We inspect wind turbine blades for their owners and build our own equipment to order, for one customer at a time. We want a tethered multirotor drone with its ground reel and power supply, which a crew of two can carry to the foot of a turbine.

1. It carries up to 1.5 kg of the customer's inspection gear besides its own forward camera. That gear differs from order to order.
2. It works up to 50 m above the ground and stays up for a four-hour shift, fed from one 230 V, 16 A socket.
3. If the mains fails, or the ground operator presses a stop button, it must come down under control. It needs at least 3 minutes of hover in reserve.
4. If one rotor stops, it must not simply fall. It may turn as it comes down.
5. It is at most 1.5 m across the turning rotors. For the van it folds by hand, without tools, into 650 x 650 mm and 600 mm high.
6. In flight the landing gear stays out of the view below and beside the inspection gear. Landings reach 2 g.
7. Crews lean on things: 40 N pressed down on any motor must do no damage.
8. The reel takes in and pays out at 0.8 m/s, leaves no slack on the ground, and never pulls harder than 20 N.
9. The ground equipment comes in at most two of our Euro containers, 400 x 300 mm in plan.
10. No single unit weighs more than 8 kg.
11. Parts above 60 V are reached only with a tool. We fly in dry weather, but a shower while packing up must not wet those parts.
12. The pilot must see from the ground which way it faces.
13. We expect to build 20 systems a year.

# The design

**What the tether has to feed**

I estimate the aircraft at 6.4 kg. With 1.5 kg of gear and 1.3 kg of hanging tether it weighs 9.2 kg, or 90 N. Without the reel's pull, I estimate hover at 49 A on a 28 V bus, 1,370 W.

Sending 28 V up the tether fails. Sixty metres of two 0.75 mm² cores have 2.8 ohms, and 49 A would lose 137 V. Holding the loss to a tenth needs about 37 mm² a core, some 40 kg of copper. At 380 V, hover takes 4 A and the warm tether loses 4² x 3.4 = 54 W. The tether is then 4 mm thick.

Four 500 W modules in a tray under the hub step this down to 28 V. They give 2,000 / 28 = 71 A, and three still give 54 A, so one may fail in hover while the reel pulls less than 6 N. At its usual 9 N hover takes about 56 A, so the pilot must then land. Full thrust takes about 100 A, and the reserve battery supplies the rest.

**Six rotors inside 1.5 m**

A quadcopter that loses a rotor normally falls. Eight 15-inch propellers with the same gap between tips would measure 1.55 m across. Six measure 1.27 m, with about 67 mm between tips.

Each rotor gives 25 N at full thrust, 150 N in all. With one stopped and its opposite throttled back, four give 100 N against 90 N plus the reel's pull. It will sink and lose its heading, which the brief allows.

Hover needs 15 N a rotor at about 5,400 rpm. At 80 % efficiency that is 183 W / 568 rad/s = 0.32 N m, against the motor's rated 0.35. At height the reel's usual 9 N uses up that margin, and its full 15 N would raise the torque to about 0.37, over the rating, so a four-hour shift must be tested. With that pull, four rotors are also 5 N short, with no thrust left to keep level. Stronger motors must be chosen, with a larger reserve pack for their weight and current.

**Arms that thrust holds open**

Swung sideways until they lie along the hub's edge, the arms would leave the motors 349 mm from the centre: 700 mm across, over the limit. So they fold 80° downward on level pins, with the blades laid back along them. Folded, the aircraft is about 560 mm across and 530 mm high.

Full thrust puts 25 N x 0.324 m = 8.1 N m on each root. It presses the sleeve's outer end against the bridge of a milled aluminium fork with about 430 N, at 19 mm from the pin. The lock carries only downward loads. It is a captive M6 knob, and eight turns free the arm.

I take 42 N for the leaning hand. That puts about 470 N on the lock's tip, 29 mm above the pin. Bending reaches 470 x 4.2 / 10.7 = 185 MPa in the thread root, under the 276 MPa yield of 6061-T6. The arm is a 25 x 0.8 mm tube of 7075-T6, stressed to 33 MPa.

The forks sit between two phenolic laminate plates 48 mm apart. The laminate insulates under the boards and is routed without tooling. It is weaker than carbon laminate, so the lower plate, which takes the landings, is 4 mm thick and the upper 2 mm.

**Legs that leave the view**

Fixed legs would stand beside the gear, so a servo swings each leg 65° outward. The skids then hang above the tray's floor.

A 2 g landing puts 90 N on each skid. The foot stands 73 mm outside its pivot, so the link pulls with 90 x 73 / 23 = 285 N. With the leg down, the crank lies 7° past dead centre on a stop, so this load presses it onto the stop and not into the gears. Lifting a leg takes at most 0.15 kg x 9.81 x 0.35 m = 0.5 N m. The servo is rated at 1.2 N m and turns 165° for the leg's 65°.

**A reel that keeps the tether taut**

A 0.18 N m motor drives the spool through an 18 to 72 tooth belt, giving 0.72 N m. That is 15 N on the nearly empty spool and 10 N on the full one. At 200 rpm the slowest take-up is 0.98 m/s. The controller holds the motor's current and therefore the spool's torque. It is set to hold 1 A in hover, or 9 N, and its bridge is limited to the motor's rated 1.7 A, or 15 N. Without power a relay shorts the motor, which brakes the spool.

A slip ring on the axle feeds the tether. Core and flanges are aluminium, to carry out the 54 W of a low hover. I estimate 72 °C inside the winding, and the cable is rated for 150 °C.

There is no level wind. A fixed acetal eye centres the tether, and the flanges stand 29 mm above the full winding to hold an uneven pile.

**Losing power without dropping**

A six-cell, 5 Ah pack holds 111 Wh. Four fifths of that at 1,370 W is 3.9 minutes. The stop button cuts the 380 V, the bus falls to the pack's voltage, and the autopilot lands and disarms. The reel runs on from its own packs, with a switch of its own on the supply box: braked, it would leave the tether slack under the descending aircraft. The crew switches it on before take-off, because a braked spool would hold the aircraft back, and off after the landing. The pack's 80 A fuse allows hover at about 62 A, but not lasting full thrust. The reel's full pull raises hover to about 78 A, so the larger pack needs a larger fuse.

**Making twenty a year**

Nothing here repays a mould. Hub plates and tray lid are routed. Shaped pieces such as arm sleeves, motor mounts, leg joints, tray and canopy are printed in PA12, with pivot bores reamed afterwards. Forks are milled; pins, knobs, spool hubs and axle are turned. The reel frame is laser-cut and bent, so its bends have a 4 mm inside radius.

Motors, the rotors' controllers, propellers, servos, converter modules, slip ring, supply, switchgear and containers are bought.

**Wires through the folds**

Each arm's supply pair and signal lead pass through the fork above the pin, with a bow that the fold takes up. A cord from an eye under the camera box takes the tether's pull, and the tether's end runs slack to its plug on the tray lid. On the distribution board, different plug families keep leads off the wrong voltage. Red covers in front and three lamps at the rear show the heading.

**Assembly and service**

The lower plate comes first, with forks and distribution board, then arms, legs, lamps and hangers. The upper plate closes the hub, and the canopy makes the locks captive. Lid and tray hang on next, and the propellers go on last. The camera box comes off with the tray shut. The spool is set in its frame and the axle slides through it, before the reel is lowered into the crate. The belt hood lifts off in place. The cradle for the reel's packs is screwed to the box lid from below, before the lid goes on.

**Check against the brief**

1. Payload: lift met, 150 N against 105 N with the reel's full pull. A customer's mount is still to be designed per order. It can use the camera box's four screws, but must then carry the forward camera and the tether's eye.
2. Height: met, with 60 m of tether. Socket: met, 7 A x 380 V / 230 V = 12 A, or about 13 A with losses, against 16 A. Four hours: missed at the reel's full pull, for motor heat and for the reel's own 5 Ah packs, four fifths of whose charge lasts 2.4 hours at the motor's full 1.7 A. At 1 A it lasts 4 hours with none to spare, so their drain over a shift must be measured and larger packs chosen; motor heat is to be tested with stronger motors.
3. Reserve: not yet met. By calculation the present motors leave 3.9 minutes, or 3.1 against the reel's full pull, which is too close to 3 for heavier motors. It must be worked out again with the stronger ones and the larger pack. Controlled descent: to be tested. The stop button does not stop the rotors at once.
4. Stopped rotor: missed by 5 N at height, and to be tested with stronger motors.
5. Size: met, 1.27 m flying, about 560 x 560 x 530 mm folded.
6. View: met for gear below the tray, as the raised skids end about 50 mm above its floor. The 2 g landing: to be tested on the printed leg joints and the laminate.
7. Leaning hand: met for tube and lock. The printed sleeve and motor clamp and the laminate plates are to be tested.
8. Reel: speed met, 0.98 m/s. The 1.7 A limit holds the drive to 0.72 N m, or 15 N on a nearly empty spool. It doesn't bind the shorted motor if the reel loses power in flight, so that pull must be worked out. The 20 N limit is still to be tested, because the spool's inertia adds to the pull in a gust. Slack on the ground: to be tested in flight and after the stop button, which leaves the reel running. Even winding is to be tested. Tether wear: missed. The eye's mouths have only a 3 mm radius, and the tether leaves over the edge of the crate's hand hole. A worn tether bares 380 V, so the eye must lead it clear of that edge and needs mouths rounded to the cable's permitted bend. That bend must come from the cable's maker, and the eye's new place and the tether's way out of the crate have to be worked out from it.
9. Two containers: met in number. The spool stands 11 mm above its crate's rim and the handle reaches 59 mm past its side, so nothing stacks on it. The supply box's hoods also stand 12 mm outside the 400 x 300 mm, the cable glands 9 mm and the crate's peg for the leads 15 mm. These and the handle must be moved inside or made to come off for the van, unless the buyer, still to be asked, allows them. A dropped pack can burn, so two straps hold the reel's packs to a printed cradle on the box lid. For carrying, the pendant lies on its side on the packs, under the same straps. That takes about 390 mm of their 500. The reel's controller board still stands loose on its rubber feet, and must be screwed to the lid.
10. Mass: not yet shown. I estimate the heaviest unit, the aircraft, at 6.4 kg, or 7.9 kg with the gear. That leaves 0.1 kg for stronger motors and a larger pack, so the gear must travel apart. Whether two people can carry the three units, 18.6 kg in all, is to be tried.
11. Access: met. The supply box, the tray and the spool's junction box have screwed covers. The 380 V plugs unscrew by hand, so their live halves have recessed contacts. Shower: to be tested. The reel's low-voltage board and packs lie open on the box lid, so the kit needs a cover of coated fabric, for the crew to pull over the lid at the first drops. The open crate needs one too, as no seal is specified for its 380 V slip ring.
12. Heading: to be tested at 50 m.
13. Twenty a year: met, with no moulds.

The model that follows doesn't have the stronger motors with their larger pack and fuse, the new exit eye, the customer's mount, the reel's larger packs, the fabric covers or the screws for the reel's board, and I won't release it without them.

design.py (build123d, millimetres) builds the pieces and their assembly, and ends with product, the parts list, where each made piece names the folder of its shop programs. Its other words: bodies: what moves as one, the first standing still; joins: how the copies of a body hold; joints: a tree, each at 0 in the pose drawn; stops: copies that meet at the end of a range; loops: pins that close a linkage; couples: gears, screws, belts and cables; cables: drawn only; order: each copy with the way it comes from, and how far; show: about six seconds of the product at work; yearly: how many are made in a year; spec: the ratings, loads, sizes and flows of such a product; drives: what moves each axis; tools: tool points with their payload; balances: it walks, flies, swims or balances. Part 1 of 5:

FILE: design.py
"""Tethered inspection hexacopter in hover, with its reel crate and its supply box."""

from functools import cache
from math import cos, hypot, pi, radians, sin

from build123d import *


# ---------------------------------------------------------------- where the three units stand
HOVER = 1330  # height of the hub
CRATE_AT, CRATE_TURN = (-1300, -1780), -38
BOX_AT, BOX_TURN = (378, 15), 6  # from the crate

# ---------------------------------------------------------------- holes and fits
CLEAR = {2.2: 2.4, 2.9: 3.2, 3: 3.4, 4: 4.5, 5: 5.5, 6: 6.6, 8: 8.4}
PITCH = {3: 0.5, 4: 0.7, 5: 0.8, 6: 1, 8: 1.25}
PILOT = {2.2: 1.7, 2.9: 2.3}  # for tapping screws
INSERT_D, INSERT_L = 4, 5  # M3 heat-set insert
CLINCH = {3: (4.2, 5.6, 1.5), 4: (5.4, 7.9, 2), 5: (6.4, 8.7, 2)}  # nuts that are pressed in: hole, body, height
PLAY = 0.3  # a side, beside printed and laser-cut faces
SLIP = 0.4  # on the diameter, where a tube is pushed or bonded into a printed socket
RUN = 0.04  # off a pin that runs in a reamed hole
PRESS, KNURL, SQUEEZE = 0.01, 0.1, 0.4  # on the diameter: bearing seats, broaching nuts, rubber caps
EDGE = 0.5  # lead-in chamfers
BOARD_T = 1.6
BOARD_HOLE = 3.2
SPACER_H = 6  # under circuit boards

# ---------------------------------------------------------------- hub
ROTORS = 6
SECTOR = 360 / ROTORS
HUB_R, PLATE_T = 136, 2
LOWER_T = 4  # the lower plate takes the landings
LOWER_TOP, HUB_GAP = -26, 48
LOWER_Z = LOWER_TOP - LOWER_T
UPPER_Z = LOWER_TOP + HUB_GAP
UPPER_TOP = UPPER_Z + PLATE_T
EAR_HALF, EAR_R = 23, 153
ROUTED_R = 2  # inside corners of routed plates
WINDOW = [(66, -8), (98, -19), (98, 19), (66, 8)]  # between two arms
WINDOW_R = 6
FEED_HOLE = 34
POST_R, SPACER_D, SPACER_BORE = 128, 7, CLEAR[3]
SPACER_SEAT, SPACER_TIGHT, SPACER_SPIGOT = 5, 0.06, 3  # its spigot is pressed into the lower plate
PDB_D, PDB_SCREW_R, PDB_SOCKET_R = 120, 52, 46  # distribution board
PDB_Z = LOWER_TOP + SPACER_H
MAST_R, MAST_D, MAST_BORE, MAST_H = 163, 10, 4, 76
MAST_THREAD, MAST_STUD, MAST_LEAD, MAST_RUNOUT, MAST_NUT = 8, 15, 0.8, 2, (13, 4)
MAST_Z = LOWER_TOP + MAST_NUT[1] + MAST_RUNOUT  # two nuts hold it on the lower plate, and it passes through the upper
MAST_L = UPPER_TOP + MAST_H - MAST_Z
ANTENNA_D, ANTENNA_H = 6, 28
ANTENNA_STUD, ANTENNA_FEED, COAX_D = 12, 8, 2

# Canopy: height, distance of the facets over the arms, distance of the cut corners
CANOPY = [(48, 138, 143), (75, 128, 133), (99, 120, 108), (105, 70, 66)]
CANOPY_WALL = 1.6
CANOPY_POST = 30
LOCK_PAD = (130, 14, 4)  # under the rim, over each lock: from radius, wide, high
PAD_T = 3  # damping foam
AUTOPILOT, RADIO = (45, 84, 18), (28, 50, 12)
GNSS_D, GNSS_H, GNSS_X, RADIO_X = 50, 16, -72, 82
STAND_H, STAND_D, STAND_WALL, STAND_FOOT, STAND_SCREW = 52, 14, 1.5, 9, 11  # lifts the compass away from the power leads
REGULATOR, REGULATOR_R = (40, 22, 10), 80  # for the retracts

# ---------------------------------------------------------------- arm root, from the fold pin
FOLD_R, FOLD_Z = 130, -17
RISE, FOLD = 6, 80  # the arm rises, and folds down by, degrees
ARM_UP = 14  # tube axis over the pin
PIN_D, PIN_HEAD, PIN_HEAD_H = 5, 8, 1.5
CLIP_GROOVE, CLIP_T = 4, 0.7  # DIN 6799 size 4
CHEEK = 18  # half the width of a fork at its pin
FORK_X, FORK_HALF = (-16, 22), 22
FORK_Z = (LOWER_TOP - FOLD_Z, UPPER_Z - FOLD_Z)
FORK_BACK, BRIDGE_Z, FORK_CORNER, FORK_EDGE_R = -12, 33, 5.5, 3
WAIST_X, WAIST_R = (-5, 9), 6
FORK_SCREWS = [(x, y) for x in (-12.5, 18.5) for y in (-18.5, 18.5)]
FORK_THREAD, FORK_DRILL = 7.5, 10
WIRE_WINDOW = 18
SLEEVE_HALF, SLEEVE_D, SLEEVE_END, LUG_R = 15, 31, 48, 7
SLEEVE_BORE, SLEEVE_BOLT = 14, 37
REST_X, REST_RELIEF = 16, 0.6  # only the sleeve's outer end rests on the bridge
LOCK_X, LOCK_THREAD, LOCK_DIP, LOCK_TURNS = 10, 6, 8, 8  # the tip dips into the sleeve; eight turns lift it clear
LOCK_HOLE, LOCK_MOUTH, LOCK_DEEP, LOCK_LEAD, LOCK_ROOT = 6.2, 10, 13, 2, 4.6  # cone and countersink draw in an arm that hangs 6 degrees low
LOCK_HOLE_X = LOCK_X + (LOCK_HOLE - LOCK_THREAD) / 2  # offset, so that the tip holds the sleeve up at the bridge
LOCK_RING = (9, 2)  # O-ring round the knob's collar: squeezed by a quarter, it keeps the knob from shaking loose
KNOB_D, KNOB_H, KNOB_EDGE, KNOB_GAP, KNOB_RELIEF = 22, 14, 1, 1.5, 2
KNOB_Z = UPPER_TOP - FOLD_Z + KNOB_GAP
KNOB_SHANK = KNOB_Z - BRIDGE_Z + LOCK_DIP
LOCK_LIFT = CANOPY[0][0] - UPPER_TOP - KNOB_GAP - KNOB_H  # then the knob meets the canopy, with its thread still in the bridge
STOP_HALF, STOP_Z, STOP_PLAY = 9.5, (-18, -10), 0.1  # the bracket's back reaches through the lower plate, as its pilot and as the stop for the sleeve's heel
NOTCH_X = FOLD_R - 6  # room for the folded sleeve

# ---------------------------------------------------------------- arm and motor mount, from the motor's axis
MOTOR_S = 324  # along the arm from its root
TUBE_D, TUBE_WALL, MOUNT_BORE = 25, 0.8, 20
TUBE_START, TUBE_STOP = 16, -50
ARM_TUBE = MOTOR_S + TUBE_STOP - TUBE_START
MOUNT_BACK, MOUNT_HALF, DECK, DECK_UNDER = -76, 21, 6, -3
DECK_R, NOSE_X, NOSE_R = 26, 35, 12
SPLIT = 0.5  # each half stands off the tube's axis, so the screws squeeze the tube
HUMP = [(MOUNT_BACK, 15, 15), (-52, 16, 15.5), (-38, 15, 13), (-27, 11, 6.5)]  # x, half width, height
BELLY = [(MOUNT_BACK, 15, 15), (-52, 16.5, 16), (-32, 18, 17.5), (-21, 17.5, 15), (-15, 15, 7)]
BELLY_WALL = 1.8
CLAMP_SCREWS = [(x, y) for x in (-70, -46) for y in (-16.5, 16.5)]
CLAMP_FLANGE = 5
PEG_X, PEG_D = -62, 3  # clocks the motor upright on the tube
ESC, ESC_X, ESC_Z = (22, 16, 5), -34, -11
PHASE_SLOT = (-33, -20, 4.8)  # from, to, half width

# Motor 4114: four M3 on a 25 circle below, two M3 12 apart and a 4 spigot above
MOTOR_PCD, MOTOR_D, MOTOR_H = 25, 46, 31
BASE_D, BASE_T, COLUMN_D, COLUMN_H = 38, 4.5, 12, 25
STACK_D, STACK_Z, TEETH, MAGNETS = 40.6, (8, 22), 18, 22
SHAFT_D, MOTOR_BEARING = 4, (4, 9, 4)  # 684
MOTOR_BEARING_Z = (1.5, COLUMN_H - MOTOR_BEARING[2])
MOTOR_GRIP = 4
PROP_PITCH_HOLES, PROP_SPIGOT, PROP_HUB = 12, 3.5, (56, 18, 8)
BLADE_PIN_X, BLADE_PIN_D, BLADE_ROOT, BLADE_FOLD = 19, 3, (12, 16, 4), 90  # the blades fold back along the arm
BLADE = [(30, 15, 0, 3.4), (38, 21, 10, 3), (52, 30, 18, 2.6), (75, 35, 15, 2.6), (120, 31, 10, 2.2), (160, 22, 7.5, 1.6), (182, 13, 6.5, 1.1), (190.5, 5, 6, 0.7)]  # radius, chord, angle, thickness
PROP_TURN = 12

# ---------------------------------------------------------------- landing gear, from the leg's pin
LEG_X, LEG_Z, LEAN, LEG_LENGTH = 118, -46, 12, 352
LEG_D, SKID_D, SKID_LENGTH = 22, 12, 446
SKID_WALL = 1
SOCKET_D, SOCKET_END, SOCKET_LUG, SOCKET_HALF = 28, 58, 9, 12
LEG_TOP, LEG_FOOT, LEG_BOLT, TEE_BOLT = 20, 12, 44, 30
TEE_D, TEE_LENGTH, TEE_H, SKID_BOLT_Y = 18, 52, 44, 19
SKID_CAP_D, SKID_CAP_L, SKID_CAP_GRIP = 20, 28, 22
WEB_TOP, WEB_T, WEB_X = LOWER_Z - LEG_Z, 7, (-92, 6)
WEB_SCREWS = [(x, y) for x in (-50, -16) for y in (-8, 8)]
HORN, LINK, LINK_T, LINK_W, LINK_PIN = 15, 48, 3, 10, 4  # retract linkage
EAR_ARM, EAR_ANGLE, EAR_RADIUS, CLEVIS = 26, 225, 5, 12  # the link is pinned between two ears
LINK_ANGLE, PAST_CENTRE, RETRACT = 162, 7, 165  # with the leg down the horn lies past dead centre, and the load presses it on its stop
HORN_ANGLE = LINK_ANGLE - PAST_CENTRE
EAR_AT = (EAR_ARM * cos(radians(EAR_ANGLE)), EAR_ARM * sin(radians(EAR_ANGLE)))
CRANK_AT = (EAR_AT[0] + LINK * cos(radians(LINK_ANGLE)), EAR_AT[1] + LINK * sin(radians(LINK_ANGLE)))
SERVO_AT = (CRANK_AT[0] - HORN * cos(radians(HORN_ANGLE)), CRANK_AT[1] - HORN * sin(radians(HORN_ANGLE)))
SERVO_X, SERVO_W, SERVO_TOP, SERVO_DEEP, SERVO_TAB = (-30, 10), 20, 12.5, 38, 2.5  # standard 40 x 20 case
SERVO_FACE = SERVO_TOP + 10  # under its tabs
SERVO_SCREWS = [(x, z) for x in (-34, 14) for z in (-5, 5)]
HORN_T, HORN_TIP, HORN_STOP, LINK_GAP, EAR_THREAD = 4, 3.5, 8, 3.2, 5
HORN_HUB, STAY_W, STAY_T, STAY_BOSS = 12, 9, 5, 16  # the horn's hub runs in one cheek and a stay on the other, so no landing load reaches the servo
CRANK_BUSH, CRANK_HOLE = 5, 3.1  # a screw clamps stay and bush on the horn, and the link runs on the bush
HORN_Y = LINK_GAP / 2
HORN_SEAT_Y, STAY_SEAT_Y = HORN_Y + HORN_T + PLAY, -HORN_Y - STAY_T - PLAY

# ---------------------------------------------------------------- lamps
LAMPS = [(-104, -47), (-36, -76), (20, -47)]  # x, z; the first is red
LAMP_Y, LAMP, LAMP_SCREW, LENS_H = -90, (14, 32), 12.5, 5.5
LAMP_PAD, LAMP_BACK, LAMP_BAR_T, LAMP_LEAD_Y, LAMP_LEAD_D = 8, 3, 4, -6, 2
LAMP_BAR_SCREWS = [(-95, -83), (28, -83)]

# ---------------------------------------------------------------- tray, from the top of its lid
TRAY_Z, TRAY, TRAY_R, TRAY_WALL = -141, (220, 170, 49), 10, 2
TRAY_FLOOR = TRAY_WALL - TRAY[2]
TRAY_BOSS_H = 5
SHELF = TRAY_FLOOR + TRAY_BOSS_H
LID_SCREWS, LID_SCREW_Z = [(x, y) for x in (-102, 102) for y in (-77, 77)], -8  # driven from below
HANGERS, HANGER_D = [(x, y) for x in (-80, 80) for y in (-68, 68)], 8
HANGER_L, HANGER_THREAD, HANGER_DRILL = LOWER_Z - TRAY_Z, 12, 15
TONGUE = (88, 15)
BATTERY, BATTERY_Y = (70, 125, 42), -28
STRAP_Y, STRAP_W, STRAP_T = (-55, 5), 20, 1
CRADLE_T, CRADLE_EAR, CRADLE_WINDOW, CRADLE_SCREWS = 3, 9, (52, 28), [(0, -95), (-40, 31), (40, 31)]  # the straps pass under it, so the lid needs no slots
CONVERTER, CONVERTER_AT = (132, 116), (-36, -4)
CONVERTER_SCREWS = [(x, y) for x in (-62, 62) for y in (-53, 53)]
CONVERTER_PLUGS = {"tether": (54, -39), "bus 1": (-31, 51), "bus 2": (-13, 51), "battery": (3, 51), "thermistor": (16, 51), "sense": (29, 51),
                   "fan 1": (-45, 45), "fan 2": (45, 45), "service": (-60, -38)}
XT60_POLE, POWER_LEAD, SIGNAL_LEAD = 3.6, 4, 2  # half the distance of its pins; 12 AWG
LEAD_HOLE = 2.8  # the battery's leads are soldered in
MODULE, MODULE_X, SINK_Y = (23, 48, 7.2), (-37.5, -12.5, 12.5, 37.5), 1  # 4623 package
SINK_SPACER = 8  # a paste that sets in place fills what it leaves over the modules
MODULE_PINS = [(1, -5, -19, 1.4), (2, 5, -19, 1.4), (3, -8, 19, 1.8), (3, -3, 19, 1.8), (4, 3, 19, 1.8), (4, 8, 19, 1.8)]  # number, x, y, hole
SINK, SINK_BASE, FIN_T, FIN_GAP, FIN_SLOTS = (116, 58, 30), 3, 1.2, 2.8, 25
SINK_SCREWS = [(x, y) for x in (-54, 54) for y in (-20, 20)]
FAN, FAN_T, FAN_PITCH, FAN_X, FAN_Z, FAN_PEG = 40, 28, 32, (-66, -6), -25, 4
FAN_SCREWS = [(x + dx, FAN_Z + FAN_PITCH / 2) for x in FAN_X for dx in (-FAN_PITCH / 2, FAN_PITCH / 2)]  # pegs stand in the lower holes
BAFFLE, BAFFLE_X = (57, 38, 8), 50  # from the heat sink to the wall, so that the fans draw through the fins
FLOOR_RIB = 4  # ribs carry the board under the modules, and shut the gap below it
COMPUTER, COMPUTER_AT = (70, 90, 26), (70, 23)
COMPUTER_SCREWS = [(x, y) for x in (-31, 31) for y in (-41, 41)]
CABLE_SLOT, CABLE_SLOT_AT, DATA_GROMMET_AT = (80, 14), (-40, 47), (32, 66)
INLET_SLOTS, INLET_SLOT = [(x, y) for x in (57, 83) for y in range(-58, 58, 6)], (22, 3.5)  # in the floor, where no rain falls in
SPOUT_AT, SPOUT_D, SPOUT_L, DRAIN_D = (73, -70), 10, 13, 5
FAN_DRAIN_AT = (-36, 70)
TETHER_SOCKET_AT, TETHER_SOCKET_D = (92, -42), 16
TETHER_PLUG_Z, TETHER_PLUG_L, TETHER_PLUG_TURN = 25, 26, -63  # angled plug
GUARD, GUARD_LEG, GUARD_T, GUARD_Z = (48, 32), 11, 4, -19
GUARD_SCREW_X = (GUARD[0] - GUARD_LEG) / 2
SERVICE_SOCKET = (18, 10)  # XT60
BATTERY_PLUG_AT, FUSE_AT = (-42, -101, 25), (76, -79)
POD, POD_Y, POD_R = (88, 65, 60), -52.5, 7  # camera box
POD_SCREWS = [(x, y) for x in (-37.5, 37.5) for y in (-25.5, 25.5)]
POD_BOSS_H, DRIVER_HOLE = 8, 6.5
POD_CABLE_HOLE, POD_CABLE_AT = 14, (24, -18)
RANGER_AT, RANGER_D, RANGER_SCREW_X, RANGER_SCREW_Z = (6, -48), 15, 30, -45
CAMERA_Z, CAMERA, LENS_D, CAMERA_SCREW_X = -26, (29, 20, 29), 18, 19
POD_LED_AT = (26, -12)
EYE_D, EYE_BORE, EYE_THREAD = 28, 16, 6

# ---------------------------------------------------------------- Euro containers, 400 x 300
EURO, EURO_IN, EURO_WALL, EURO_R = (300, 400), (270, 370), 2.5, 12
CRATE_H, BOX_H = 220, 120
FLOOR_Z, RIB_STEP, RIB_X, RIB_Y = (5, 8), 24, 105, 145
WALL_X, WALL_Y = EURO_IN[0] / 2 + EURO_WALL, EURO_IN[1] / 2 + EURO_WALL
HAND_HOLE, HAND_HOLE_Z = (104, 30), 176
WALL_PEG_AT, WALL_PEG_L, WALL_PIP_AT = (-88, 152), 30, (-89, 105)  # y and z; the unplugged leads hang on the peg
LID_DECK, LID_RIM, LID_GAP_Y = 4, 12, (70, 105)
DECK_Z = BOX_H + LID_DECK
BOX_LID_SCREWS = [(x, y) for x in (-143.5, 143.5) for y in (-125, 125)]  # from below the rim: live parts are reached only with a tool

# ---------------------------------------------------------------- reel, in the crate's frame
SPOOL_Y, SPOOL_Z, SPOOL_X = -70, 134, 7
FLANGE_D, FLANGE_T, SPOOL_GAP, CORE_GROOVE = 194, 3, 118, 1.5
CORE_D, CORE_WALL, WINDING_D, TETHER_D = 90, 3, 136, 4
TAIL_SLOT, TAIL_AT = (28, 5), (0, 49)  # the tether's inner end leaves through a flange, beside the core
JUNCTION, JUNCTION_AT, JUNCTION_SCREW, JUNCTION_EAR = (22, 36, 14), (46, 48), 23, 3.2  # on the right flange; it grips the tether and joins it to the slip ring's leads
TIE_PCD, HUB_D, HUB_T, HUB_BOSS_D, HUB_L = 66, 84, 7, 28, 18
HUB_SET_Z, TIES, LEAD_WAY, LEAD_WAY_Z = 13, 4, 6, 12
LEAD_BUSH_BORE, LEAD_BUSH_L = 4.4, 8  # keeps the slip ring's leads off the edges of axle and hub
FLANGE_OUT = SPOOL_GAP / 2 + FLANGE_T
TIE_L = 2 * (FLANGE_OUT + HUB_T + 8)
SHEET_T, BEND_R = 3, 4
FRAME_IN, FRAME_Y = 83, (-125, 115)  # half the room between the uprights
FRAME_OUT = FRAME_IN + SHEET_T
FRAME_Z = FLOOR_Z[1]
UPRIGHT_Z = FRAME_Z + SHEET_T + BEND_R
UPRIGHT = [(FRAME_Y[1], 88), (-48, 164), (-92, 164), (FRAME_Y[0], 110)]  # y, z
FRAME_WINDOW, FRAME_WINDOW_AT = 50, (-10, 78)
FRAME_BOLTS = [(x, y) for x in (-55, 55) for y in (-105, 30)]  # x from the spool's middle
EARTH_AT, EARTH_STUD, LUG_T, LUG_L = (45, 95), 12, 0.8, 16  # on the right upright
AXLE_D, AXLE_BORE, REEL_BEARING = 17, 8, (15, 24, 5)  # 6802
AXLE_SEAT, AXLE_END = REEL_BEARING[0] + PRESS, REEL_BEARING[0] - RUN  # under the bearings, under the pulley
AXLE_X = (-115, FRAME_IN + REEL_BEARING[2])
AXLE_BORE_L, FLAT_DEEP, FLAT_L = 20, 0.5, 8
HOUSING_D, HOUSING_SPIGOT, HOUSING_T, HOUSING_LIP, HOUSING_PCD = 54, 30, 4, 21, 44
HOUSING_TOP, HOUSING_SEAT = SHEET_T + HOUSING_T, REEL_BEARING[1] - PRESS
SLIP_RING_D, SLIP_RING_L, SLIP_RING_FLANGE = 25, 20, 2
STUB_D, STUB_L, DRIVE_SLEEVE_L = 5, 8, 6  # its rotor floats in a piece of hose in the axle
BELT_PITCH, BELT_W, BELT_T, BELT_X = 3, 9, 1.3, -100  # 459-3M
BIG_TEETH, SMALL_TEETH, PULLEY_W, PULLEY_HUB = 72, 18, 11, 8
REEL_MOTOR_AT, REEL_MOTOR_D, REEL_MOTOR_L = (72, 60), 42, 82
REEL_MOTOR_PCD, REEL_MOTOR_PILOT, REEL_MOTOR_SHAFT, TENSION = 32, 17, 6, 4
REEL_MOTOR_SCREWS = [(REEL_MOTOR_PCD / 2 * cos(radians(a)), REEL_MOTOR_PCD / 2 * sin(radians(a))) for a in (45, 135, 225, 315)]
BELT_GUARD_R, BELT_GUARD_H, BELT_GUARD_WALL, BELT_GUARD_EAR = (42, 26), 33, 2, 5
BELT_GUARD_SCREWS = [(SPOOL_Y - BELT_GUARD_R[0] - BELT_GUARD_EAR, 90), (REEL_MOTOR_AT[0] + BELT_GUARD_R[1] + BELT_GUARD_EAR, 50)]
GUIDE_X, GUIDE_Z, GUIDE_W, GUIDE_FOOT = SPOOL_X, 140, 48, 34  # exit eye
GUIDE_D, GUIDE_SPIGOT, GUIDE_BORE, GUIDE_T, GUIDE_SCREW = 42, 22, 12, 5, 16
GUIDE_SPIGOT_L, GUIDE_MOUTH_R = 4, 3
GUIDE_FOOT_SCREWS = [(-13, -24), (13, -24)]
HANDLE_D, HANDLE_WALL, HANDLE_BEND, HANDLE_Y = 18, 2, 40, -42
SADDLE_W, SADDLE_T, SADDLE_H = 36, 3, 10  # keeps the handle from rolling on its bolts
HANDLE_Z = FRAME_Z + SHEET_T + SADDLE_T + HANDLE_D / 2
HANDLE = [(-45, HANDLE_Z), (200, HANDLE_Z), (200, 118), (170, 186), (161, 290), (-12, 290)]  # corners, x and z
HANDLE_BOLTS, NUT_BAR = (20, 90), 110  # from its lower end
GLAND_THREAD, GROMMET_HOLE = 16, 12
REEL_GROMMET_AT = (-44, 146)

# ---------------------------------------------------------------- supply box, in its own frame
SUPPLY, SUPPLY_AT = (127, 295, 41), (49, 34)  # its fans stand at the outlet slots
RAISED, DRAINS, FLOOR_DRAIN = 30, [(x, y) for x in (-122, 122) for y in (-172, 172)], 6  # supply and board stand clear of a floor that drains
SUPPLY_SCREWS = [(x, y) for x in (-50, 50) for y in (-125, 125)]
# Switchgear: size, place, turn, half the distance of its screws
CONTACTOR, MONITOR, RELAY = ((45, 70, 58), (-55, -85), 0, 26), ((36, 76, 63), (-113, 128), 0, 30), ((27, 76, 55), (10, -146), 90, 30)
GROUND_BOARD, GROUND_BOARD_AT = (80, 110), (-85, 22)
GROUND_BOARD_SCREWS = [(x, y) for x in (-35, 35) for y in (-50, 50)]
LINK_X, GLAND_X, CORD_X, GLAND_Z = -85, (-15, 35), 85, 38  # on the near wall: the reel's plug, the packs, the pendant
SWITCH_X, SWITCH_D, SWITCH_L = 60, 12, 24  # the reel's own switch, on the same wall
FEED_AT = (20, 78)  # y and z on the wall that faces the crate: the reel controller's feed
LINK_PLUG_D, LINK_PLUG_L, CORD_D = 26, 60, 7
# On the far wall: face, body, x and z, half the distance of its screws
INLET, BREAKER = ((30, 48, 3), (24, 24, 30), (-34, 65), 19), ((44, 72, 3), (34, 46, 60), (-76, 55), 30)
PENDANT, PENDANT_AT, PENDANT_PITCH, BUTTON_D = (136, 68, 53), (40, -400), 42, 22  # on a cord, for the operator's hand
VENT_SLOT, VENT_PITCH, VENTS, VENT_Z, INTAKE_Y = (7, 40), 10, 9, 64, -62
HOOD, HOOD_Z, HOOD_WALL, HOOD_SLOPE = (108, 56, 24), -30, 2, 10  # over each set of slots, open below
HOOD_SCREWS = [(x, y) for x in (-49, 49) for y in (-22, 12)]
PACKS, PACK_WINDOW = [((37, 135, 41), (-104, -118)), ((48, 135, 44), (-48, -118))], (29, 28, 1.5)
PACK_SIDES, PACK_GAP = [(PACKS[0][1][0] + side * PACKS[0][0][0] / 2, PACKS[1][1][0] - side * PACKS[1][0][0] / 2) for side in (-1, 1)]  # x of their outer and inner faces
PACK_TOP, PACK_RIB, PACK_BOSS, PACK_STRAP_Y = 47, 12, 9, (-35, 35)  # their cradle brings both to one height for the straps
PACK_SCREWS = [(x, y) for x in (PACK_SIDES[0] - 5, PACK_SIDES[1] + 5) for y in (-58, 58)]
CONTROLLER, CONTROLLER_AT, FOOT_H = (56, 66), (-86, 125), 3
CONTROLLER_FEET = [(x, y) for x in (-22, 22) for y in (-27, 27)]
HANGING_PLUG_AT, LYING_PLUG_AT, LYING_FUSE_AT = (-28, -216, 112), (33, -130), (48, -45)
BALANCE_PLUG, BALANCE_PLUG_AT = (15, 8, 5), (0, 10)
XT60, XT90, INLINE_FUSE = (16, 24, 8), (21, 40, 11), (41, 12, 18)

UP = (Align.CENTER, Align.CENTER, Align.MIN)
DOWN = (Align.CENTER, Align.CENTER, Align.MAX)
X, Y, Z = Vector(1, 0, 0), Vector(0, 1, 0), Vector(0, 0, 1)
CUT = Mode.SUBTRACT


def polar(r, angle):
    return r * cos(radians(angle)), r * sin(radians(angle))


def ring_of(r, count, start=0):
    return [polar(r, start + 360 * k / count) for k in range(count)]


def boss(at, way, d, length, mode=Mode.ADD):
    """A round boss of the piece being built, from a point along a direction."""
    with Locations(Plane(at, z_dir=way)):
        Cylinder(d / 2, length, align=UP, mode=mode)


def bore(at, way, d, depth):
    boss(at, way, d, depth, CUT)


def lead_in(at, way, d):
    """The chamfer at the mouth of a bore."""
    with Locations(Plane(at, z_dir=way)):
        Cone(d / 2 + EDGE, d / 2 - EDGE, 2 * EDGE, align=UP, mode=CUT)


def pivot_bore(half, both_mouths=True):
    bore((0, -half, 0), Y, PIN_D, 2 * half)
    for side in both(1) if both_mouths else [-1]:
        lead_in((0, side * half, 0), Y * -side, PIN_D)


def block(xs, ys, zs, mode=Mode.ADD):
    with Locations((sum(xs) / 2, sum(ys) / 2, sum(zs) / 2)):
        Box(*(abs(b - a) for a, b in (xs, ys, zs)), mode=mode)


def both(half):
    return -half, half


def turned(outline):
    """The half section (radius, z) of a round piece, ready to revolve."""
    with BuildSketch(Plane.XZ) as section:
        Polygon(*outline, align=None)
    return section.sketch


# ================================================================ standard parts
def shank(d, length):
    return [(0, -length), (0.38 * d, -length), (d / 2, 0.12 * d - length), (d / 2, 0)]


def hex_socket(top, across, depth):
    with BuildSketch(Plane.XY.offset(top - depth)) as key:
        RegularPolygon(across / 2, 6, major_radius=False)
    extrude(key.sketch, depth, mode=CUT)


@cache
def make_cap_screw(d, length):
    """ISO 4762"""
    head, key = {3: (5.5, 2.5), 4: (7, 3), 5: (8.5, 4)}[d]
    with BuildPart() as screw:
        revolve(turned([*shank(d, length), (head / 2, 0), (head / 2, 0.9 * d), (head / 2 - 0.1 * d, d), (0, d)]), Axis.Z)
        hex_socket(d, key, 0.55 * d)
    return screw.part


def make_post_screw():
    """ISO 4762 with a captive washer; z = 0 is under the washer."""
    with BuildPart() as screw:
        with Locations((0, 0, 0.5)):
            add(make_cap_screw(3, 60))
        Cylinder(3.5, 0.5, align=UP)
    return screw.part


@cache
def make_button_screw(d, length):
    """ISO 7380"""
    head, high, key = 1.9 * d, 0.55 * d, {3: 2, 4: 2.5, 5: 3}[d]
    with BuildPart() as screw:
        revolve(turned([*shank(d, length), (head / 2, 0), (head / 2, 0.15 * high), (0.4 * head, 0.6 * high), (0.23 * head, high), (0, high)]), Axis.Z)
        hex_socket(high, key, 0.6 * high)
    return screw.part


@cache
def make_tapping_screw(d, length):
    head, high = 1.9 * d, 0.83 * d
    with BuildPart() as screw:
        revolve(turned([(0, -length), (0.1 * d, -length), (d / 2, 0.8 * d - length), (d / 2, 0), (head / 2, 0), (head / 2, 0.58 * high), (0.33 * head, high), (0, high)]), Axis.Z)
        with Locations((0, 0, high), Location((0, 0, high), (0, 0, 90))):
            Box(0.9 * d, 0.2 * d, 0.5 * high, align=DOWN, mode=CUT)
    return screw.part


@cache
def make_set_screw(d, length):
    """ISO 4026"""
    with BuildPart() as screw:
        revolve(turned([*shank(d, length), (0, 0)]), Axis.Z)
        hex_socket(0, d / 2, 0.45 * d)
    return screw.part


def make_threaded_rod(d, length):
    with BuildPart() as rod:
        revolve(turned([*shank(d, length), (0, 0)]), Axis.Z)
    return rod.part


def make_shoulder_screw(shoulder, thread):
    with BuildPart() as screw:
        revolve(turned([*shank(3, thread), ((LINK_PIN - RUN) / 2, 0), ((LINK_PIN - RUN) / 2, shoulder), (3.5, shoulder), (3.5, shoulder + 2.5), (0, shoulder + 2.5)]), Axis.Z)
        hex_socket(shoulder + 2.5, 2, 1.5)
    return screw.part


@cache
def make_nut(d, across, high, collar=0):
    """A hexagon nut; with a collar, ISO 10511."""
    with BuildPart() as nut:
        with BuildSketch():
            RegularPolygon(across / 2, 6, major_radius=False)
        extrude(amount=high)
        if collar:
            boss((0, 0, high), Z, 0.9 * across, collar)
        bore((0, 0, 0), Z, d, high + collar)
    return nut.part


@cache
def make_sleeve_of(outside, inside, high, align=UP):
    """Spacers, inserts and bearing rings."""
    with BuildPart() as sleeve:
        Cylinder(outside / 2, high, align=align)
        Cylinder(inside / 2, high, align=align, mode=CUT)
    return sleeve.part


@cache
def make_clinch_nut(d, tight=0):
    hole, body, high = CLINCH[d]
    with BuildPart() as nut:
        revolve(turned([(d / 2, -0.9), ((hole + tight) / 2, -0.9), ((hole + tight) / 2, 0), (body / 2, 0), (body / 2, high), (d / 2, high)]), Axis.Z)
    return nut.part


def make_clinch_stud(d, length):
    with BuildPart() as stud:
        revolve(turned([(r, -z) for r, z in shank(d, length)] + [(0, 0)]), Axis.Z)
    return stud.part


def make_ring_terminal():
    """For M4; its barrel lies along +X."""
    with BuildPart() as lug:
        with BuildSketch():
            Circle(4)
            Rectangle(LUG_L, 4, align=(Align.MIN, Align.CENTER))
            Circle(4.3 / 2, mode=CUT)
        extrude(amount=LUG_T)
        boss((LUG_L / 2, 0, 2.2), X, 4, LUG_L / 2)
    return lug.part


def make_o_ring(inside, cord):
    with BuildPart() as ring:
        Torus((inside + cord) / 2, cord / 2)
    return ring.part


def make_e_clip():
    with BuildPart() as clip:
        with BuildSketch():
            Circle(4.5)
            Circle(CLIP_GROOVE / 2, mode=CUT)
            Rectangle(5, 0.84 * CLIP_GROOVE, align=(Align.MIN, Align.CENTER), mode=CUT)
        extrude(amount=CLIP_T)
    return clip.part


@cache
def make_standoff(d, across, high, stud):
    """Hexagon standoff, tapped below and with a stud above."""
    with BuildPart() as post:
        with BuildSketch():
            RegularPolygon(across / 2, 6, major_radius=False)
        extrude(amount=high)
        boss((0, 0, high), Z, d, stud)
        bore((0, 0, 0), Z, d, 10)
    return post.part


def make_gland(cord=None):
    """M16 gland for a cord of that size, or with an insert for two leads."""
    with BuildPart() as gland:
        revolve(turned([(0, -11), (GLAND_THREAD / 2, -11), (GLAND_THREAD / 2, 6), (10, 6), (10, 16), (7.5, 21), (0, 21)]), Axis.Z)
        with BuildSketch():
            RegularPolygon(10, 6, major_radius=False)
        extrude(amount=4)
        with BuildSketch(Plane.XY.offset(-11)):
            if cord:
                Circle(cord / 2 + PLAY)
            else:
                SlotOverall(12, 6.4)
        extrude(amount=32, mode=CUT)
    return gland.part


@cache
def make_grommet(wall):
    with BuildPart() as grommet:
        seat = GROMMET_HOLE / 2
        revolve(turned([(4.5, -1.5), (seat + 0.8, -1.5), (seat + 0.8, 0), (seat, 0), (seat, wall), (seat + 2, wall), (seat + 1.5, wall + 1.5), (4.5, wall + 1.5)]), Axis.Z)
    return grommet.part


def make_foot():
    with BuildPart() as foot:
        Cone(4.2, 5, FOOT_H, align=DOWN)
    return foot.part


def make_led():
    with BuildPart() as led:
        revolve(turned([(0, 0), (2.9, 0), (2.9, 1), (2.5, 1), (2.5, 6.1), (1.8, 7.9), (0, 8.6)]), Axis.Z)
        Box(3, 0.5, 4, align=DOWN)
    return led.part


@cache
def make_case(size, edge=2):
    """A cased unit or a pack, standing on z = 0."""
    with BuildPart() as case:
        Box(*size, align=UP)
        fillet(case.edges(), edge)
    return case.part


def make_sleeved_pack(size):
    """Its shrink sleeve leaves the near end open."""
    with BuildPart() as pack:
        add(make_case(size, 4))
        with BuildSketch(Plane((0, -size[1] / 2, size[2] / 2), x_dir=X, z_dir=Y)):
            RectangleRounded(*PACK_WINDOW[:2], 4)
        extrude(amount=PACK_WINDOW[2], mode=CUT)
    return pack.part


@cache
def make_plug_pair(size):
    """A mated XT plug and socket along Y, keyed by its two bevelled edges."""
    with BuildPart() as plug:
        Box(*size, align=UP)
        chamfer(plug.edges().filter_by(Axis.Y).group_by(Axis.X)[-1], size[2] / 4)
        with GridLocations(1, size[1] / 6, 1, 4), Locations((0, 0, size[2])):
            Box(size[0] / 2, size[1] / 14, 0.6, align=DOWN, mode=CUT)
    return plug.part


# ================================================================ hub
def on_each_arm(points):
    return [tuple(Vector(*p).rotate(Axis.Z, SECTOR * k))[:2] for k in range(ROTORS) for p in points]


FORK_HOLES = on_each_arm([(FOLD_R + x, y) for x, y in FORK_SCREWS])
POSTS = ring_of(POST_R, ROTORS, SECTOR / 2)
PDB_SCREWS = ring_of(PDB_SCREW_R, 3, 90)
WEB_HOLES = [(side * (LEG_X + x), side * y) for side in (1, -1) for x, y in WEB_SCREWS]
MAST_AT = polar(MAST_R, -SECTOR / 2)
STAND_HOLES = [(GNSS_X, y) for y in both(STAND_SCREW)]


def hub_outline(notched):
    """A disc with an ear under each arm bracket and a tongue for the mast; the lower plate is notched for the brackets' stops and the folding arms."""
    with BuildSketch() as outline:
        Circle(HUB_R)
        with PolarLocations(0, ROTORS):
            Rectangle(EAR_R, 2 * EAR_HALF, align=(Align.MIN, Align.CENTER))
        if notched:
            for start, half in ((NOTCH_X, SLEEVE_HALF + PLAY), (FOLD_R + FORK_X[0] - STOP_PLAY, STOP_HALF + STOP_PLAY)):
                with PolarLocations(start, ROTORS):
                    Rectangle(EAR_R, 2 * half, align=(Align.MIN, Align.CENTER), mode=CUT)
        with PolarLocations(HUB_R, 1, -SECTOR / 2):
            SlotCenterToCenter(2 * (MAST_R - HUB_R), 2 * MAST_D)
        fillet([v for v in outline.vertices() if hypot(v.X, v.Y) < EAR_R + 5], ROUTED_R)
    return outline.sketch


def hub_window():
    with BuildSketch() as window:
        Polygon(*WINDOW, align=None)
        fillet(window.vertices(), WINDOW_R)
    return window.sketch


def hub_plate(thickness, notched, holes):
    with BuildPart() as plate:
        with BuildSketch():
            add(hub_outline(notched))
            with PolarLocations(0, ROTORS, SECTOR / 2):
                add(hub_window(), mode=CUT)
        extrude(amount=thickness)
        for d, places in holes.items():
            with Locations(*places):
                Hole(d / 2)
    return plate.part


def make_lower_plate():
    return hub_plate(LOWER_T, True, {CLEAR[3]: FORK_HOLES + PDB_SCREWS + WEB_HOLES + LAMP_BAR_SCREWS, SPACER_SEAT: POSTS, CLEAR[4]: HANGERS, CLEAR[MAST_THREAD]: [MAST_AT], FEED_HOLE: [(0, 0)]})


def make_upper_plate():
    return hub_plate(PLATE_T, False, {CLEAR[3]: FORK_HOLES + POSTS + STAND_HOLES, CLEAR[LOCK_THREAD]: ring_of(FOLD_R + LOCK_X, ROTORS), MAST_D + PLAY: [MAST_AT]})


def make_hub_spacer():
    r, spigot = SPACER_BORE / 2, (SPACER_SEAT + SPACER_TIGHT) / 2
    with BuildPart() as spacer:
        revolve(turned([(r, -SPACER_SPIGOT), (spigot - PLAY, -SPACER_SPIGOT), (spigot, PLAY - SPACER_SPIGOT), (spigot, 0), (SPACER_D / 2, 0), (SPACER_D / 2, HUB_GAP), (r, HUB_GAP)]), Axis.Z)
    return spacer.part


def canopy_body(inset):
    with BuildPart() as body:
        for k, (z, facet, corner) in enumerate(CANOPY):
            with BuildSketch(Plane.XY.offset(z - inset * (0, 0.3, 0.9, 1)[k])):
                RegularPolygon(facet - inset * 1.1, ROTORS, major_radius=False, rotation=SECTOR / 2)
                RegularPolygon(corner - inset * 1.2, ROTORS, major_radius=False, mode=Mode.INTERSECT)
        loft(ruled=True)
    return body.part


def make_canopy():
    seat = UPPER_TOP + CANOPY_POST
    with BuildPart() as canopy:
        add(canopy_body(0))
        add(canopy_body(CANOPY_WALL), mode=CUT)
        with BuildSketch(Plane.XY.offset(seat)):
            with PolarLocations(POST_R + 8, ROTORS, SECTOR / 2):
                SlotCenterToCenter(16, 9)
        extrude(amount=10)
        with BuildSketch(Plane.XY.offset(CANOPY[0][0])):  # these stop the opened locks
            with PolarLocations(LOCK_PAD[0], ROTORS):
                Rectangle(KNOB_D, LOCK_PAD[1], align=(Align.MIN, Align.CENTER))
        extrude(amount=LOCK_PAD[2])
        add(canopy_body(0), mode=Mode.INTERSECT)
        for x, y in POSTS:
            bore((x, y, seat), Z, INSERT_D, INSERT_L + 2)
    return canopy.part


def make_mast():
    thread = MAST_THREAD / 2
    with BuildPart() as mast:
        revolve(turned([(MAST_BORE / 2, -MAST_STUD), (thread - MAST_LEAD, -MAST_STUD), (thread, MAST_LEAD - MAST_STUD), (thread, 0), (MAST_D / 2, 0),
                        (MAST_D / 2, MAST_L - EDGE), (MAST_D / 2 - EDGE, MAST_L), (MAST_BORE / 2, MAST_L)]), Axis.Z)
    return mast.part


def make_antenna():
    with BuildPart() as antenna:
        Cylinder(ANTENNA_D / 2, ANTENNA_H, align=UP)
        fillet(antenna.edges().sort_by(Axis.Z)[-1], 2)
        Cylinder((MAST_BORE - PLAY) / 2, ANTENNA_STUD, align=DOWN)
        bore((0, 0, ANTENNA_FEED), -Z, COAX_D, ANTENNA_FEED + ANTENNA_STUD)
    return antenna.part


def make_gnss():
    with BuildPart() as puck:
        Cylinder(GNSS_D / 2, GNSS_H, align=UP)
        fillet(puck.edges().sort_by(Axis.Z)[-1], 6)
    return puck.part


PAD = (RADIO[0] - 4, RADIO[1] - 12)


def make_compass_stand():
    with BuildPart() as stand:
        with BuildSketch():
            SlotCenterToCenter(2 * STAND_SCREW, STAND_D, rotation=90)
        extrude(amount=STAND_FOOT)
        Cylinder(STAND_D / 2, STAND_H, align=UP)
        with BuildSketch(Plane.XY.offset(STAND_H)):
            RectangleRounded(*PAD, 3)
        extrude(amount=-PLATE_T)
        Hole(STAND_D / 2 - STAND_WALL)
        for y in both(STAND_SCREW):
            bore((0, y, 0), Z, PILOT[2.9], STAND_FOOT)
    return stand.part


def make_autopilot():
    with BuildPart() as case:
        add(make_case(AUTOPILOT))
        with Locations((0, 0, AUTOPILOT[2])), GridLocations(14, 66, 3, 2):  # keyed sockets
            Box(10, 4, 4, align=DOWN, mode=CUT)
    return case.part


def make_damping_pad():
    with BuildPart() as pad:
        with BuildSketch():
            RectangleRounded(*PAD, 3)
        extrude(amount=PAD_T)
    return pad.part


def make_distribution_board():
    with BuildPart() as board:
        Cylinder(PDB_D / 2, BOARD_T, align=UP)
        with Locations(*PDB_SCREWS):
            Hole(BOARD_HOLE / 2)
    return board.part


# ================================================================ arm
ARM_PLANE = Plane((0, 0, ARM_UP), x_dir=(cos(radians(RISE)), 0, sin(radians(RISE))), z_dir=(-sin(radians(RISE)), 0, cos(radians(RISE))))


def fork_outline():
    with BuildSketch() as outline:
        with Locations((sum(FORK_X) / 2, 0)):
            RectangleRounded(FORK_X[1] - FORK_X[0], 2 * FORK_HALF, FORK_EDGE_R)
        with Locations(*[(sum(WAIST_X) / 2, y) for y in both(CHEEK + WAIST_R)]):
            SlotCenterToCenter(WAIST_X[1] - WAIST_X[0], 2 * WAIST_R, mode=CUT)
    return outline.sketch


def fork_pocket():
    with BuildSketch() as pocket:
        with Locations((FORK_BACK, 0)):
            RectangleRounded(FORK_X[1] - FORK_BACK + 3 * FORK_CORNER, 2 * (SLEEVE_HALF + PLAY), FORK_CORNER, align=(Align.MIN, Align.CENTER))
    return pocket.sketch


def fold_stop():
    with BuildSketch() as stop:
        with Locations((FORK_X[0], 0)):
            Rectangle(FORK_BACK - FORK_X[0], 2 * STOP_HALF, align=(Align.MIN, Align.CENTER))
        fillet(stop.vertices().group_by(Axis.X)[0], ROUTED_R)
    return stop.sketch


def make_arm_bracket():
    """The fork between the hub plates. Its bridge is the arm's upper stop and carries the lock; its back is the lower stop."""
    low, high = FORK_Z
    with BuildPart() as bracket:
        extrude(Plane.XY.offset(low) * fork_outline(), high - low)
        extrude(Plane.XY.offset(low) * fork_pocket(), BRIDGE_Z - low, mode=CUT)
        extrude(Plane.XY.offset(STOP_Z[0]) * fold_stop(), low - STOP_Z[0])
        for x, y in FORK_SCREWS:
            for z, way in ((low, Z), (high, -Z)):
                bore((x, y, z), way, 3, FORK_THREAD)
                bore((x, y, z), way, 3 - PITCH[3], FORK_DRILL)
        bore((LOCK_X, 0, BRIDGE_Z), Z, LOCK_THREAD, high - BRIDGE_Z)
        pivot_bore(CHEEK, both_mouths=False)
        bore((FORK_X[0], 0, ARM_UP), X, WIRE_WINDOW, FORK_BACK - FORK_X[0])
    return bracket.part


def make_arm_sleeve():
    along, up = ARM_PLANE.x_dir, ARM_PLANE.z_dir
    on_axis = lambda s: ARM_PLANE.origin + along * s
    flat = lambda v: (v.X, v.Z)
    neck, top = FORK_X[1] + 4, BRIDGE_Z - REST_RELIEF
    with BuildPart() as sleeve:
        with BuildSketch(Plane.XZ):
            Polygon(flat(-up * LUG_R), flat(along * 2 * LUG_R - up * LUG_R), flat(on_axis(neck) - up * TUBE_D / 2), flat(on_axis(neck) + up * TUBE_D / 2),
                    (FORK_X[1], BRIDGE_Z), (0, BRIDGE_Z), (-LUG_R, BRIDGE_Z - 4), (-LUG_R, 0), align=None)
            Circle(LUG_R)
        extrude(amount=SLEEVE_HALF, both=True)
        chamfer([e for face in sleeve.faces().filter_by(Plane.XZ) for e in face.edges()], ROUTED_R - 0.5)
        block((-LUG_R, REST_X), both(SLEEVE_HALF), (top, BRIDGE_Z), CUT)
        with BuildSketch(Plane.XZ), Locations(Rot(0, 0, FOLD)):  # the heel, laid out as it lies on the stop
            Polygon((FORK_BACK, STOP_Z[1]), (FORK_BACK, STOP_Z[0]), (LUG_R / 2, STOP_Z[0] - 2), (0, 0), align=None)
        extrude(amount=STOP_HALF, both=True)
        boss(on_axis(TUBE_START), along, SLEEVE_D, SLEEVE_END - TUBE_START)
        block((-LUG_R, 2 * SLEEVE_END), both(SLEEVE_HALF), both(2 * BRIDGE_Z), Mode.INTERSECT)
        bore(on_axis(TUBE_START), along, TUBE_D + SLIP, SLEEVE_END)
        lead_in(on_axis(SLEEVE_END), -along, TUBE_D + SLIP)
        bore(on_axis(-2 * LUG_R), along, SLEEVE_BORE, SLEEVE_END)
        bore(on_axis(SLEEVE_BOLT) - Y * SLEEVE_HALF, Y, CLEAR[3], 2 * SLEEVE_HALF)
        pivot_bore(SLEEVE_HALF)
        with Locations((LOCK_HOLE_X, 0, top)):
            CounterSinkHole(LOCK_HOLE / 2, LOCK_MOUTH / 2, LOCK_DEEP, 90)
    return sleeve.part


PIN_GRIP = 2 * CHEEK + PLAY
PIN_GROOVE = CLIP_T + 0.05
PIN_LENGTH = PIN_GRIP + PIN_GROOVE + 2


def make_pivot_pin():
    r, groove = (PIN_D - RUN) / 2, CLIP_GROOVE / 2
    with BuildPart() as pin:
        revolve(turned([(0, -PIN_HEAD_H), (PIN_HEAD / 2, -PIN_HEAD_H), (PIN_HEAD / 2, 0), (r, 0), (r, PIN_GRIP), (groove, PIN_GRIP), (groove, PIN_GRIP + PIN_GROOVE),
                        (r, PIN_GRIP + PIN_GROOVE), (r, PIN_LENGTH - EDGE), (r - EDGE, PIN_LENGTH), (0, PIN_LENGTH)]), Axis.Z)
    return pin.part


def make_lock_knob():
    """z = 0 is under the head; its collar seats on the upper plate."""
    r, root, collar, neck = LOCK_THREAD / 2, LOCK_ROOT / 2, LOCK_RING[0] / 2, -KNOB_GAP - KNOB_RELIEF
    with BuildPart() as knob:
        revolve(turned([(0, -KNOB_SHANK), (r - LOCK_LEAD, -KNOB_SHANK), (r, LOCK_LEAD - KNOB_SHANK), (r, neck), (root, neck), (root, -KNOB_GAP), (collar, -KNOB_GAP), (collar, 0),
                        (KNOB_D / 2 - KNOB_EDGE, 0), (KNOB_D / 2, KNOB_EDGE), (KNOB_D / 2, KNOB_H - KNOB_EDGE), (KNOB_D / 2 - KNOB_EDGE, KNOB_H), (0, KNOB_H)]), Axis.Z)
    return knob.part


def tube(d, length, cross_holes, wall=TUBE_WALL):
    with BuildPart() as piece:
        with BuildSketch():
            Circle(d / 2)
            Circle(d / 2 - wall, mode=CUT)
        extrude(amount=length)
        for at, way, hole, depth in cross_holes:
            bore(at, way, hole, depth)
    return piece.part


# Cross holes of the tubes: where the drill enters, its way, its size, how deep
ARM_TUBE_HOLES = [((0, -TUBE_D / 2, SLEEVE_BOLT - TUBE_START), Y, CLEAR[3], TUBE_D), ((-TUBE_D / 2, 0, ARM_TUBE + PEG_X - TUBE_STOP), X, PEG_D + SLIP, 3 * TUBE_WALL)]
LEG_TUBE = LEG_LENGTH - LEG_TOP - LEG_FOOT
LEG_TUBE_HOLES = [((0, -LEG_D / 2, z), Y, CLEAR[3], LEG_D) for z in (TEE_BOLT - LEG_FOOT, LEG_TUBE + LEG_TOP - LEG_BOLT)]
SKID_HOLES = [((-SKID_D / 2, 0, SKID_LENGTH / 2 + SKID_BOLT_Y), X, CLEAR[3], SKID_D)]


def make_arm_tube():
    return tube(TUBE_D, ARM_TUBE, ARM_TUBE_HOLES)

def swell(rows, side, inset=0):
    """A lofted half round along X, above (1) or below (-1) the split."""
    with BuildPart() as body:
        for x, half, high in rows:
            with BuildSketch(Plane.YZ.offset(x)):
                Ellipse(half - inset, high - inset)
        loft()
        split(bisect_by=Plane.XY.offset(side * SPLIT), keep=Keep.TOP if side > 0 else Keep.BOTTOM)
    return body.part


def make_motor_mount():
    """The pointed motor platform, and the upper half of the tube clamp."""
    with BuildPart() as mount:
        with BuildSketch(Plane.XY.offset(DECK_UNDER)):
            Polygon((MOUNT_BACK, -MOUNT_HALF), (-34, -MOUNT_HALF), (-8, -DECK_R), (18, 2 - DECK_R), (NOSE_X + NOSE_R, 3 - NOSE_R), (NOSE_X + NOSE_R, NOSE_R - 3),
                    (18, DECK_R - 2), (-8, DECK_R), (-34, MOUNT_HALF), (MOUNT_BACK, MOUNT_HALF), align=None)
            fillet(vertices().filter_by_position(Axis.X, -40, NOSE_X), 40)
            fillet(vertices().group_by(Axis.X)[-1], NOSE_R - 3)
            fillet(vertices().group_by(Axis.X)[0], 4)
        extrude(amount=DECK - DECK_UNDER)
        fillet(mount.edges().group_by(Axis.Z)[-1] + mount.edges().group_by(Axis.Z)[0], 1.5)
        block((MOUNT_BACK, BELLY[-1][0] + 0.5), both(DECK_R), (DECK_UNDER, SPLIT), CUT)
        add(swell(HUMP, 1))
        bore((MOUNT_BACK, 0, 0), X, TUBE_D, TUBE_STOP - MOUNT_BACK)
        bore((TUBE_STOP, 0, 0), X, MOUNT_BORE, PHASE_SLOT[0] - TUBE_STOP - 3)
        block(PHASE_SLOT[:2], both(PHASE_SLOT[2]), (0, TUBE_D), CUT)
        boss((PEG_X, 0, TUBE_D / 2 + EDGE), -Z, PEG_D, TUBE_WALL + 2 * EDGE)
        for x, y in CLAMP_SCREWS:
            bore((x, y, SPLIT), Z, CLEAR[3], DECK - SPLIT)
            bore((x, y, DECK), Z, 7.5, TUBE_D)
        for x, y in ring_of(MOTOR_PCD / 2, 4, 45):
            bore((x, y, DECK_UNDER), Z, CLEAR[3], DECK - DECK_UNDER)
            bore((x, y, DECK_UNDER), Z, 6.2, DECK - MOTOR_GRIP - DECK_UNDER)
        Hole(COLUMN_D / 2 - 1)
        with BuildSketch(Plane.XY.offset(DECK_UNDER)):  # cooling slots in the nose
            with Locations((NOSE_X - 4, 0)), GridLocations(1, 7, 1, 3):
                SlotOverall(14, 3.5)
        extrude(amount=DECK - DECK_UNDER, mode=CUT)
    return mount.part


def make_controller_cover():
    """The belly that holds the motor controller, and the lower half of the tube clamp."""
    front = BELLY[-1][0]
    room = [(TUBE_STOP, *BELLY[1][1:]), *BELLY[2:-1], (front - BELLY_WALL, *BELLY[-1][1:])]
    with BuildPart() as cover:
        with BuildSketch(Plane.XY.offset(-CLAMP_FLANGE)):
            with Locations((MOUNT_BACK, 0)):
                RectangleRounded(CLAMP_SCREWS[-1][0] - MOUNT_BACK + 6, 2 * MOUNT_HALF, 4, align=(Align.MIN, Align.CENTER))
        extrude(amount=CLAMP_FLANGE - SPLIT)
        add(swell(BELLY, -1))
        with BuildPart(mode=CUT):
            add(swell(room, -1, BELLY_WALL))
            block((TUBE_STOP, front), both(TUBE_D / 2 + 1), (ESC_Z, 0), Mode.INTERSECT)
        bore((MOUNT_BACK, 0, 0), X, TUBE_D, TUBE_STOP - MOUNT_BACK)
        for x, y in CLAMP_SCREWS:
            bore((x, y, 0), -Z, CLEAR[3], CLAMP_FLANGE)
            bore((x, y, -CLAMP_FLANGE), -Z, 6.2, TUBE_D)
        with Locations((ESC_X + 2, 0, ESC_Z)), GridLocations(5, 1, 4, 1):  # cooling slots under the controller
            Box(2.5, ESC[1] + 4, TUBE_D / 2, align=DOWN, mode=CUT)
    return cover.part


def make_motor_base():
    outside, wide = MOTOR_BEARING[1:]
    with BuildPart() as base:
        Cylinder(BASE_D / 2, BASE_T, align=UP)
        chamfer(base.edges().sort_by(Axis.Z)[0], 1.5)
        Cylinder(COLUMN_D / 2, COLUMN_H, align=UP)
        Hole(outside / 2 - 1)
        bore((0, 0, 0), Z, outside, MOTOR_BEARING_Z[0] + wide)
        bore((0, 0, MOTOR_BEARING_Z[1]), Z, outside, wide)
        with PolarLocations(MOTOR_PCD / 2, 4, 45):
            Hole(1.5)
        with PolarLocations(MOTOR_PCD / 2, 4):
            Hole(3.5)
    return base.part


def make_motor_stator():
    low, high = STACK_Z
    with BuildPart() as stator:
        with BuildSketch(Plane.XY.offset(low)):
            Circle(STACK_D / 2)
            with PolarLocations(12, TEETH, 180 / TEETH):
                Rectangle(STACK_D / 4, 1.4, align=(Align.MIN, Align.CENTER), mode=CUT)
            Circle(COLUMN_D / 2, mode=CUT)
        extrude(amount=high - low)
        with BuildSketch(Plane.XY.offset(low - 2)):  # the coils
            with PolarLocations(16, TEETH):
                Rectangle(6, 3)
        extrude(amount=high - low + 4)
    return stator.part


def make_motor_bell():
    r, shaft = MOTOR_D / 2, (SHAFT_D - RUN) / 2
    collar, roof = MOTOR_BEARING_Z[0] - 0.1, MOTOR_H - 4
    with BuildPart() as bell:
        revolve(turned([(0, 0.2), (3, 0.2), (3, collar), (shaft, collar), (shaft, COLUMN_H + 0.1), (3, COLUMN_H + 0.1), (3, COLUMN_H + 0.6), (10, COLUMN_H + 0.6), (11, roof), (r - 1, roof),
                        (r - 1, BASE_T + 1), (r, BASE_T + 1), (r, MOTOR_H - 2), (r - 2, MOTOR_H), (shaft, MOTOR_H), (shaft, MOTOR_H + PROP_SPIGOT), (0, MOTOR_H + PROP_SPIGOT)]), Axis.Z)
        with BuildSketch(Plane.XY.offset(STACK_Z[0])):
            with PolarLocations(STACK_D / 2 + 0.3, MAGNETS):
                Rectangle(1.6, 4.4, align=(Align.MIN, Align.CENTER))
        extrude(amount=STACK_Z[1] - STACK_Z[0])
        for x, y in ring_of(16, 8):
            bore((x, y, roof), Z, 8, MOTOR_H - roof)
        for x in both(PROP_PITCH_HOLES / 2):
            bore((x, 0, MOTOR_H), -Z, 3, 5)
    return bell.part


def make_propeller_hub():
    """A fork with a pin for each blade."""
    long, wide, high = PROP_HUB
    with BuildPart() as hub:
        with BuildSketch():
            SlotOverall(long, wide)
        extrude(amount=high)
        for side in both(1):
            block((side * (BLADE_PIN_X - BLADE_ROOT[1] / 2), side * long), both(wide), [high / 2 + z for z in both(BLADE_ROOT[2] / 2)], CUT)
            boss((side * BLADE_PIN_X, 0, 0), Z, BLADE_PIN_D - RUN, high)
        Hole(SHAFT_D / 2)
        with GridLocations(PROP_PITCH_HOLES, 1, 2, 1):
            Hole(CLEAR[3] / 2)
    return hub.part


@cache
def make_anticlockwise_blade():
    """Of a 15 x 5 inch propeller, from its pin. Folded, its shank lies against the hub."""
    long, wide, thick = BLADE_ROOT
    with BuildPart() as blade:
        for radius, chord, angle, thickness in BLADE:
            with BuildSketch(Plane.YZ.offset(radius - BLADE_PIN_X)):
                Ellipse(chord / 2, thickness / 2, rotation=angle)
        loft()
        block((BLADE_PIN_D, long), both(wide / 2), both(thick / 2))
        Cylinder(wide / 2 - EDGE, thick)
        Hole(BLADE_PIN_D / 2)
    return blade.part


def make_clockwise_blade():
    return mirror(make_anticlockwise_blade(), Plane.XZ)
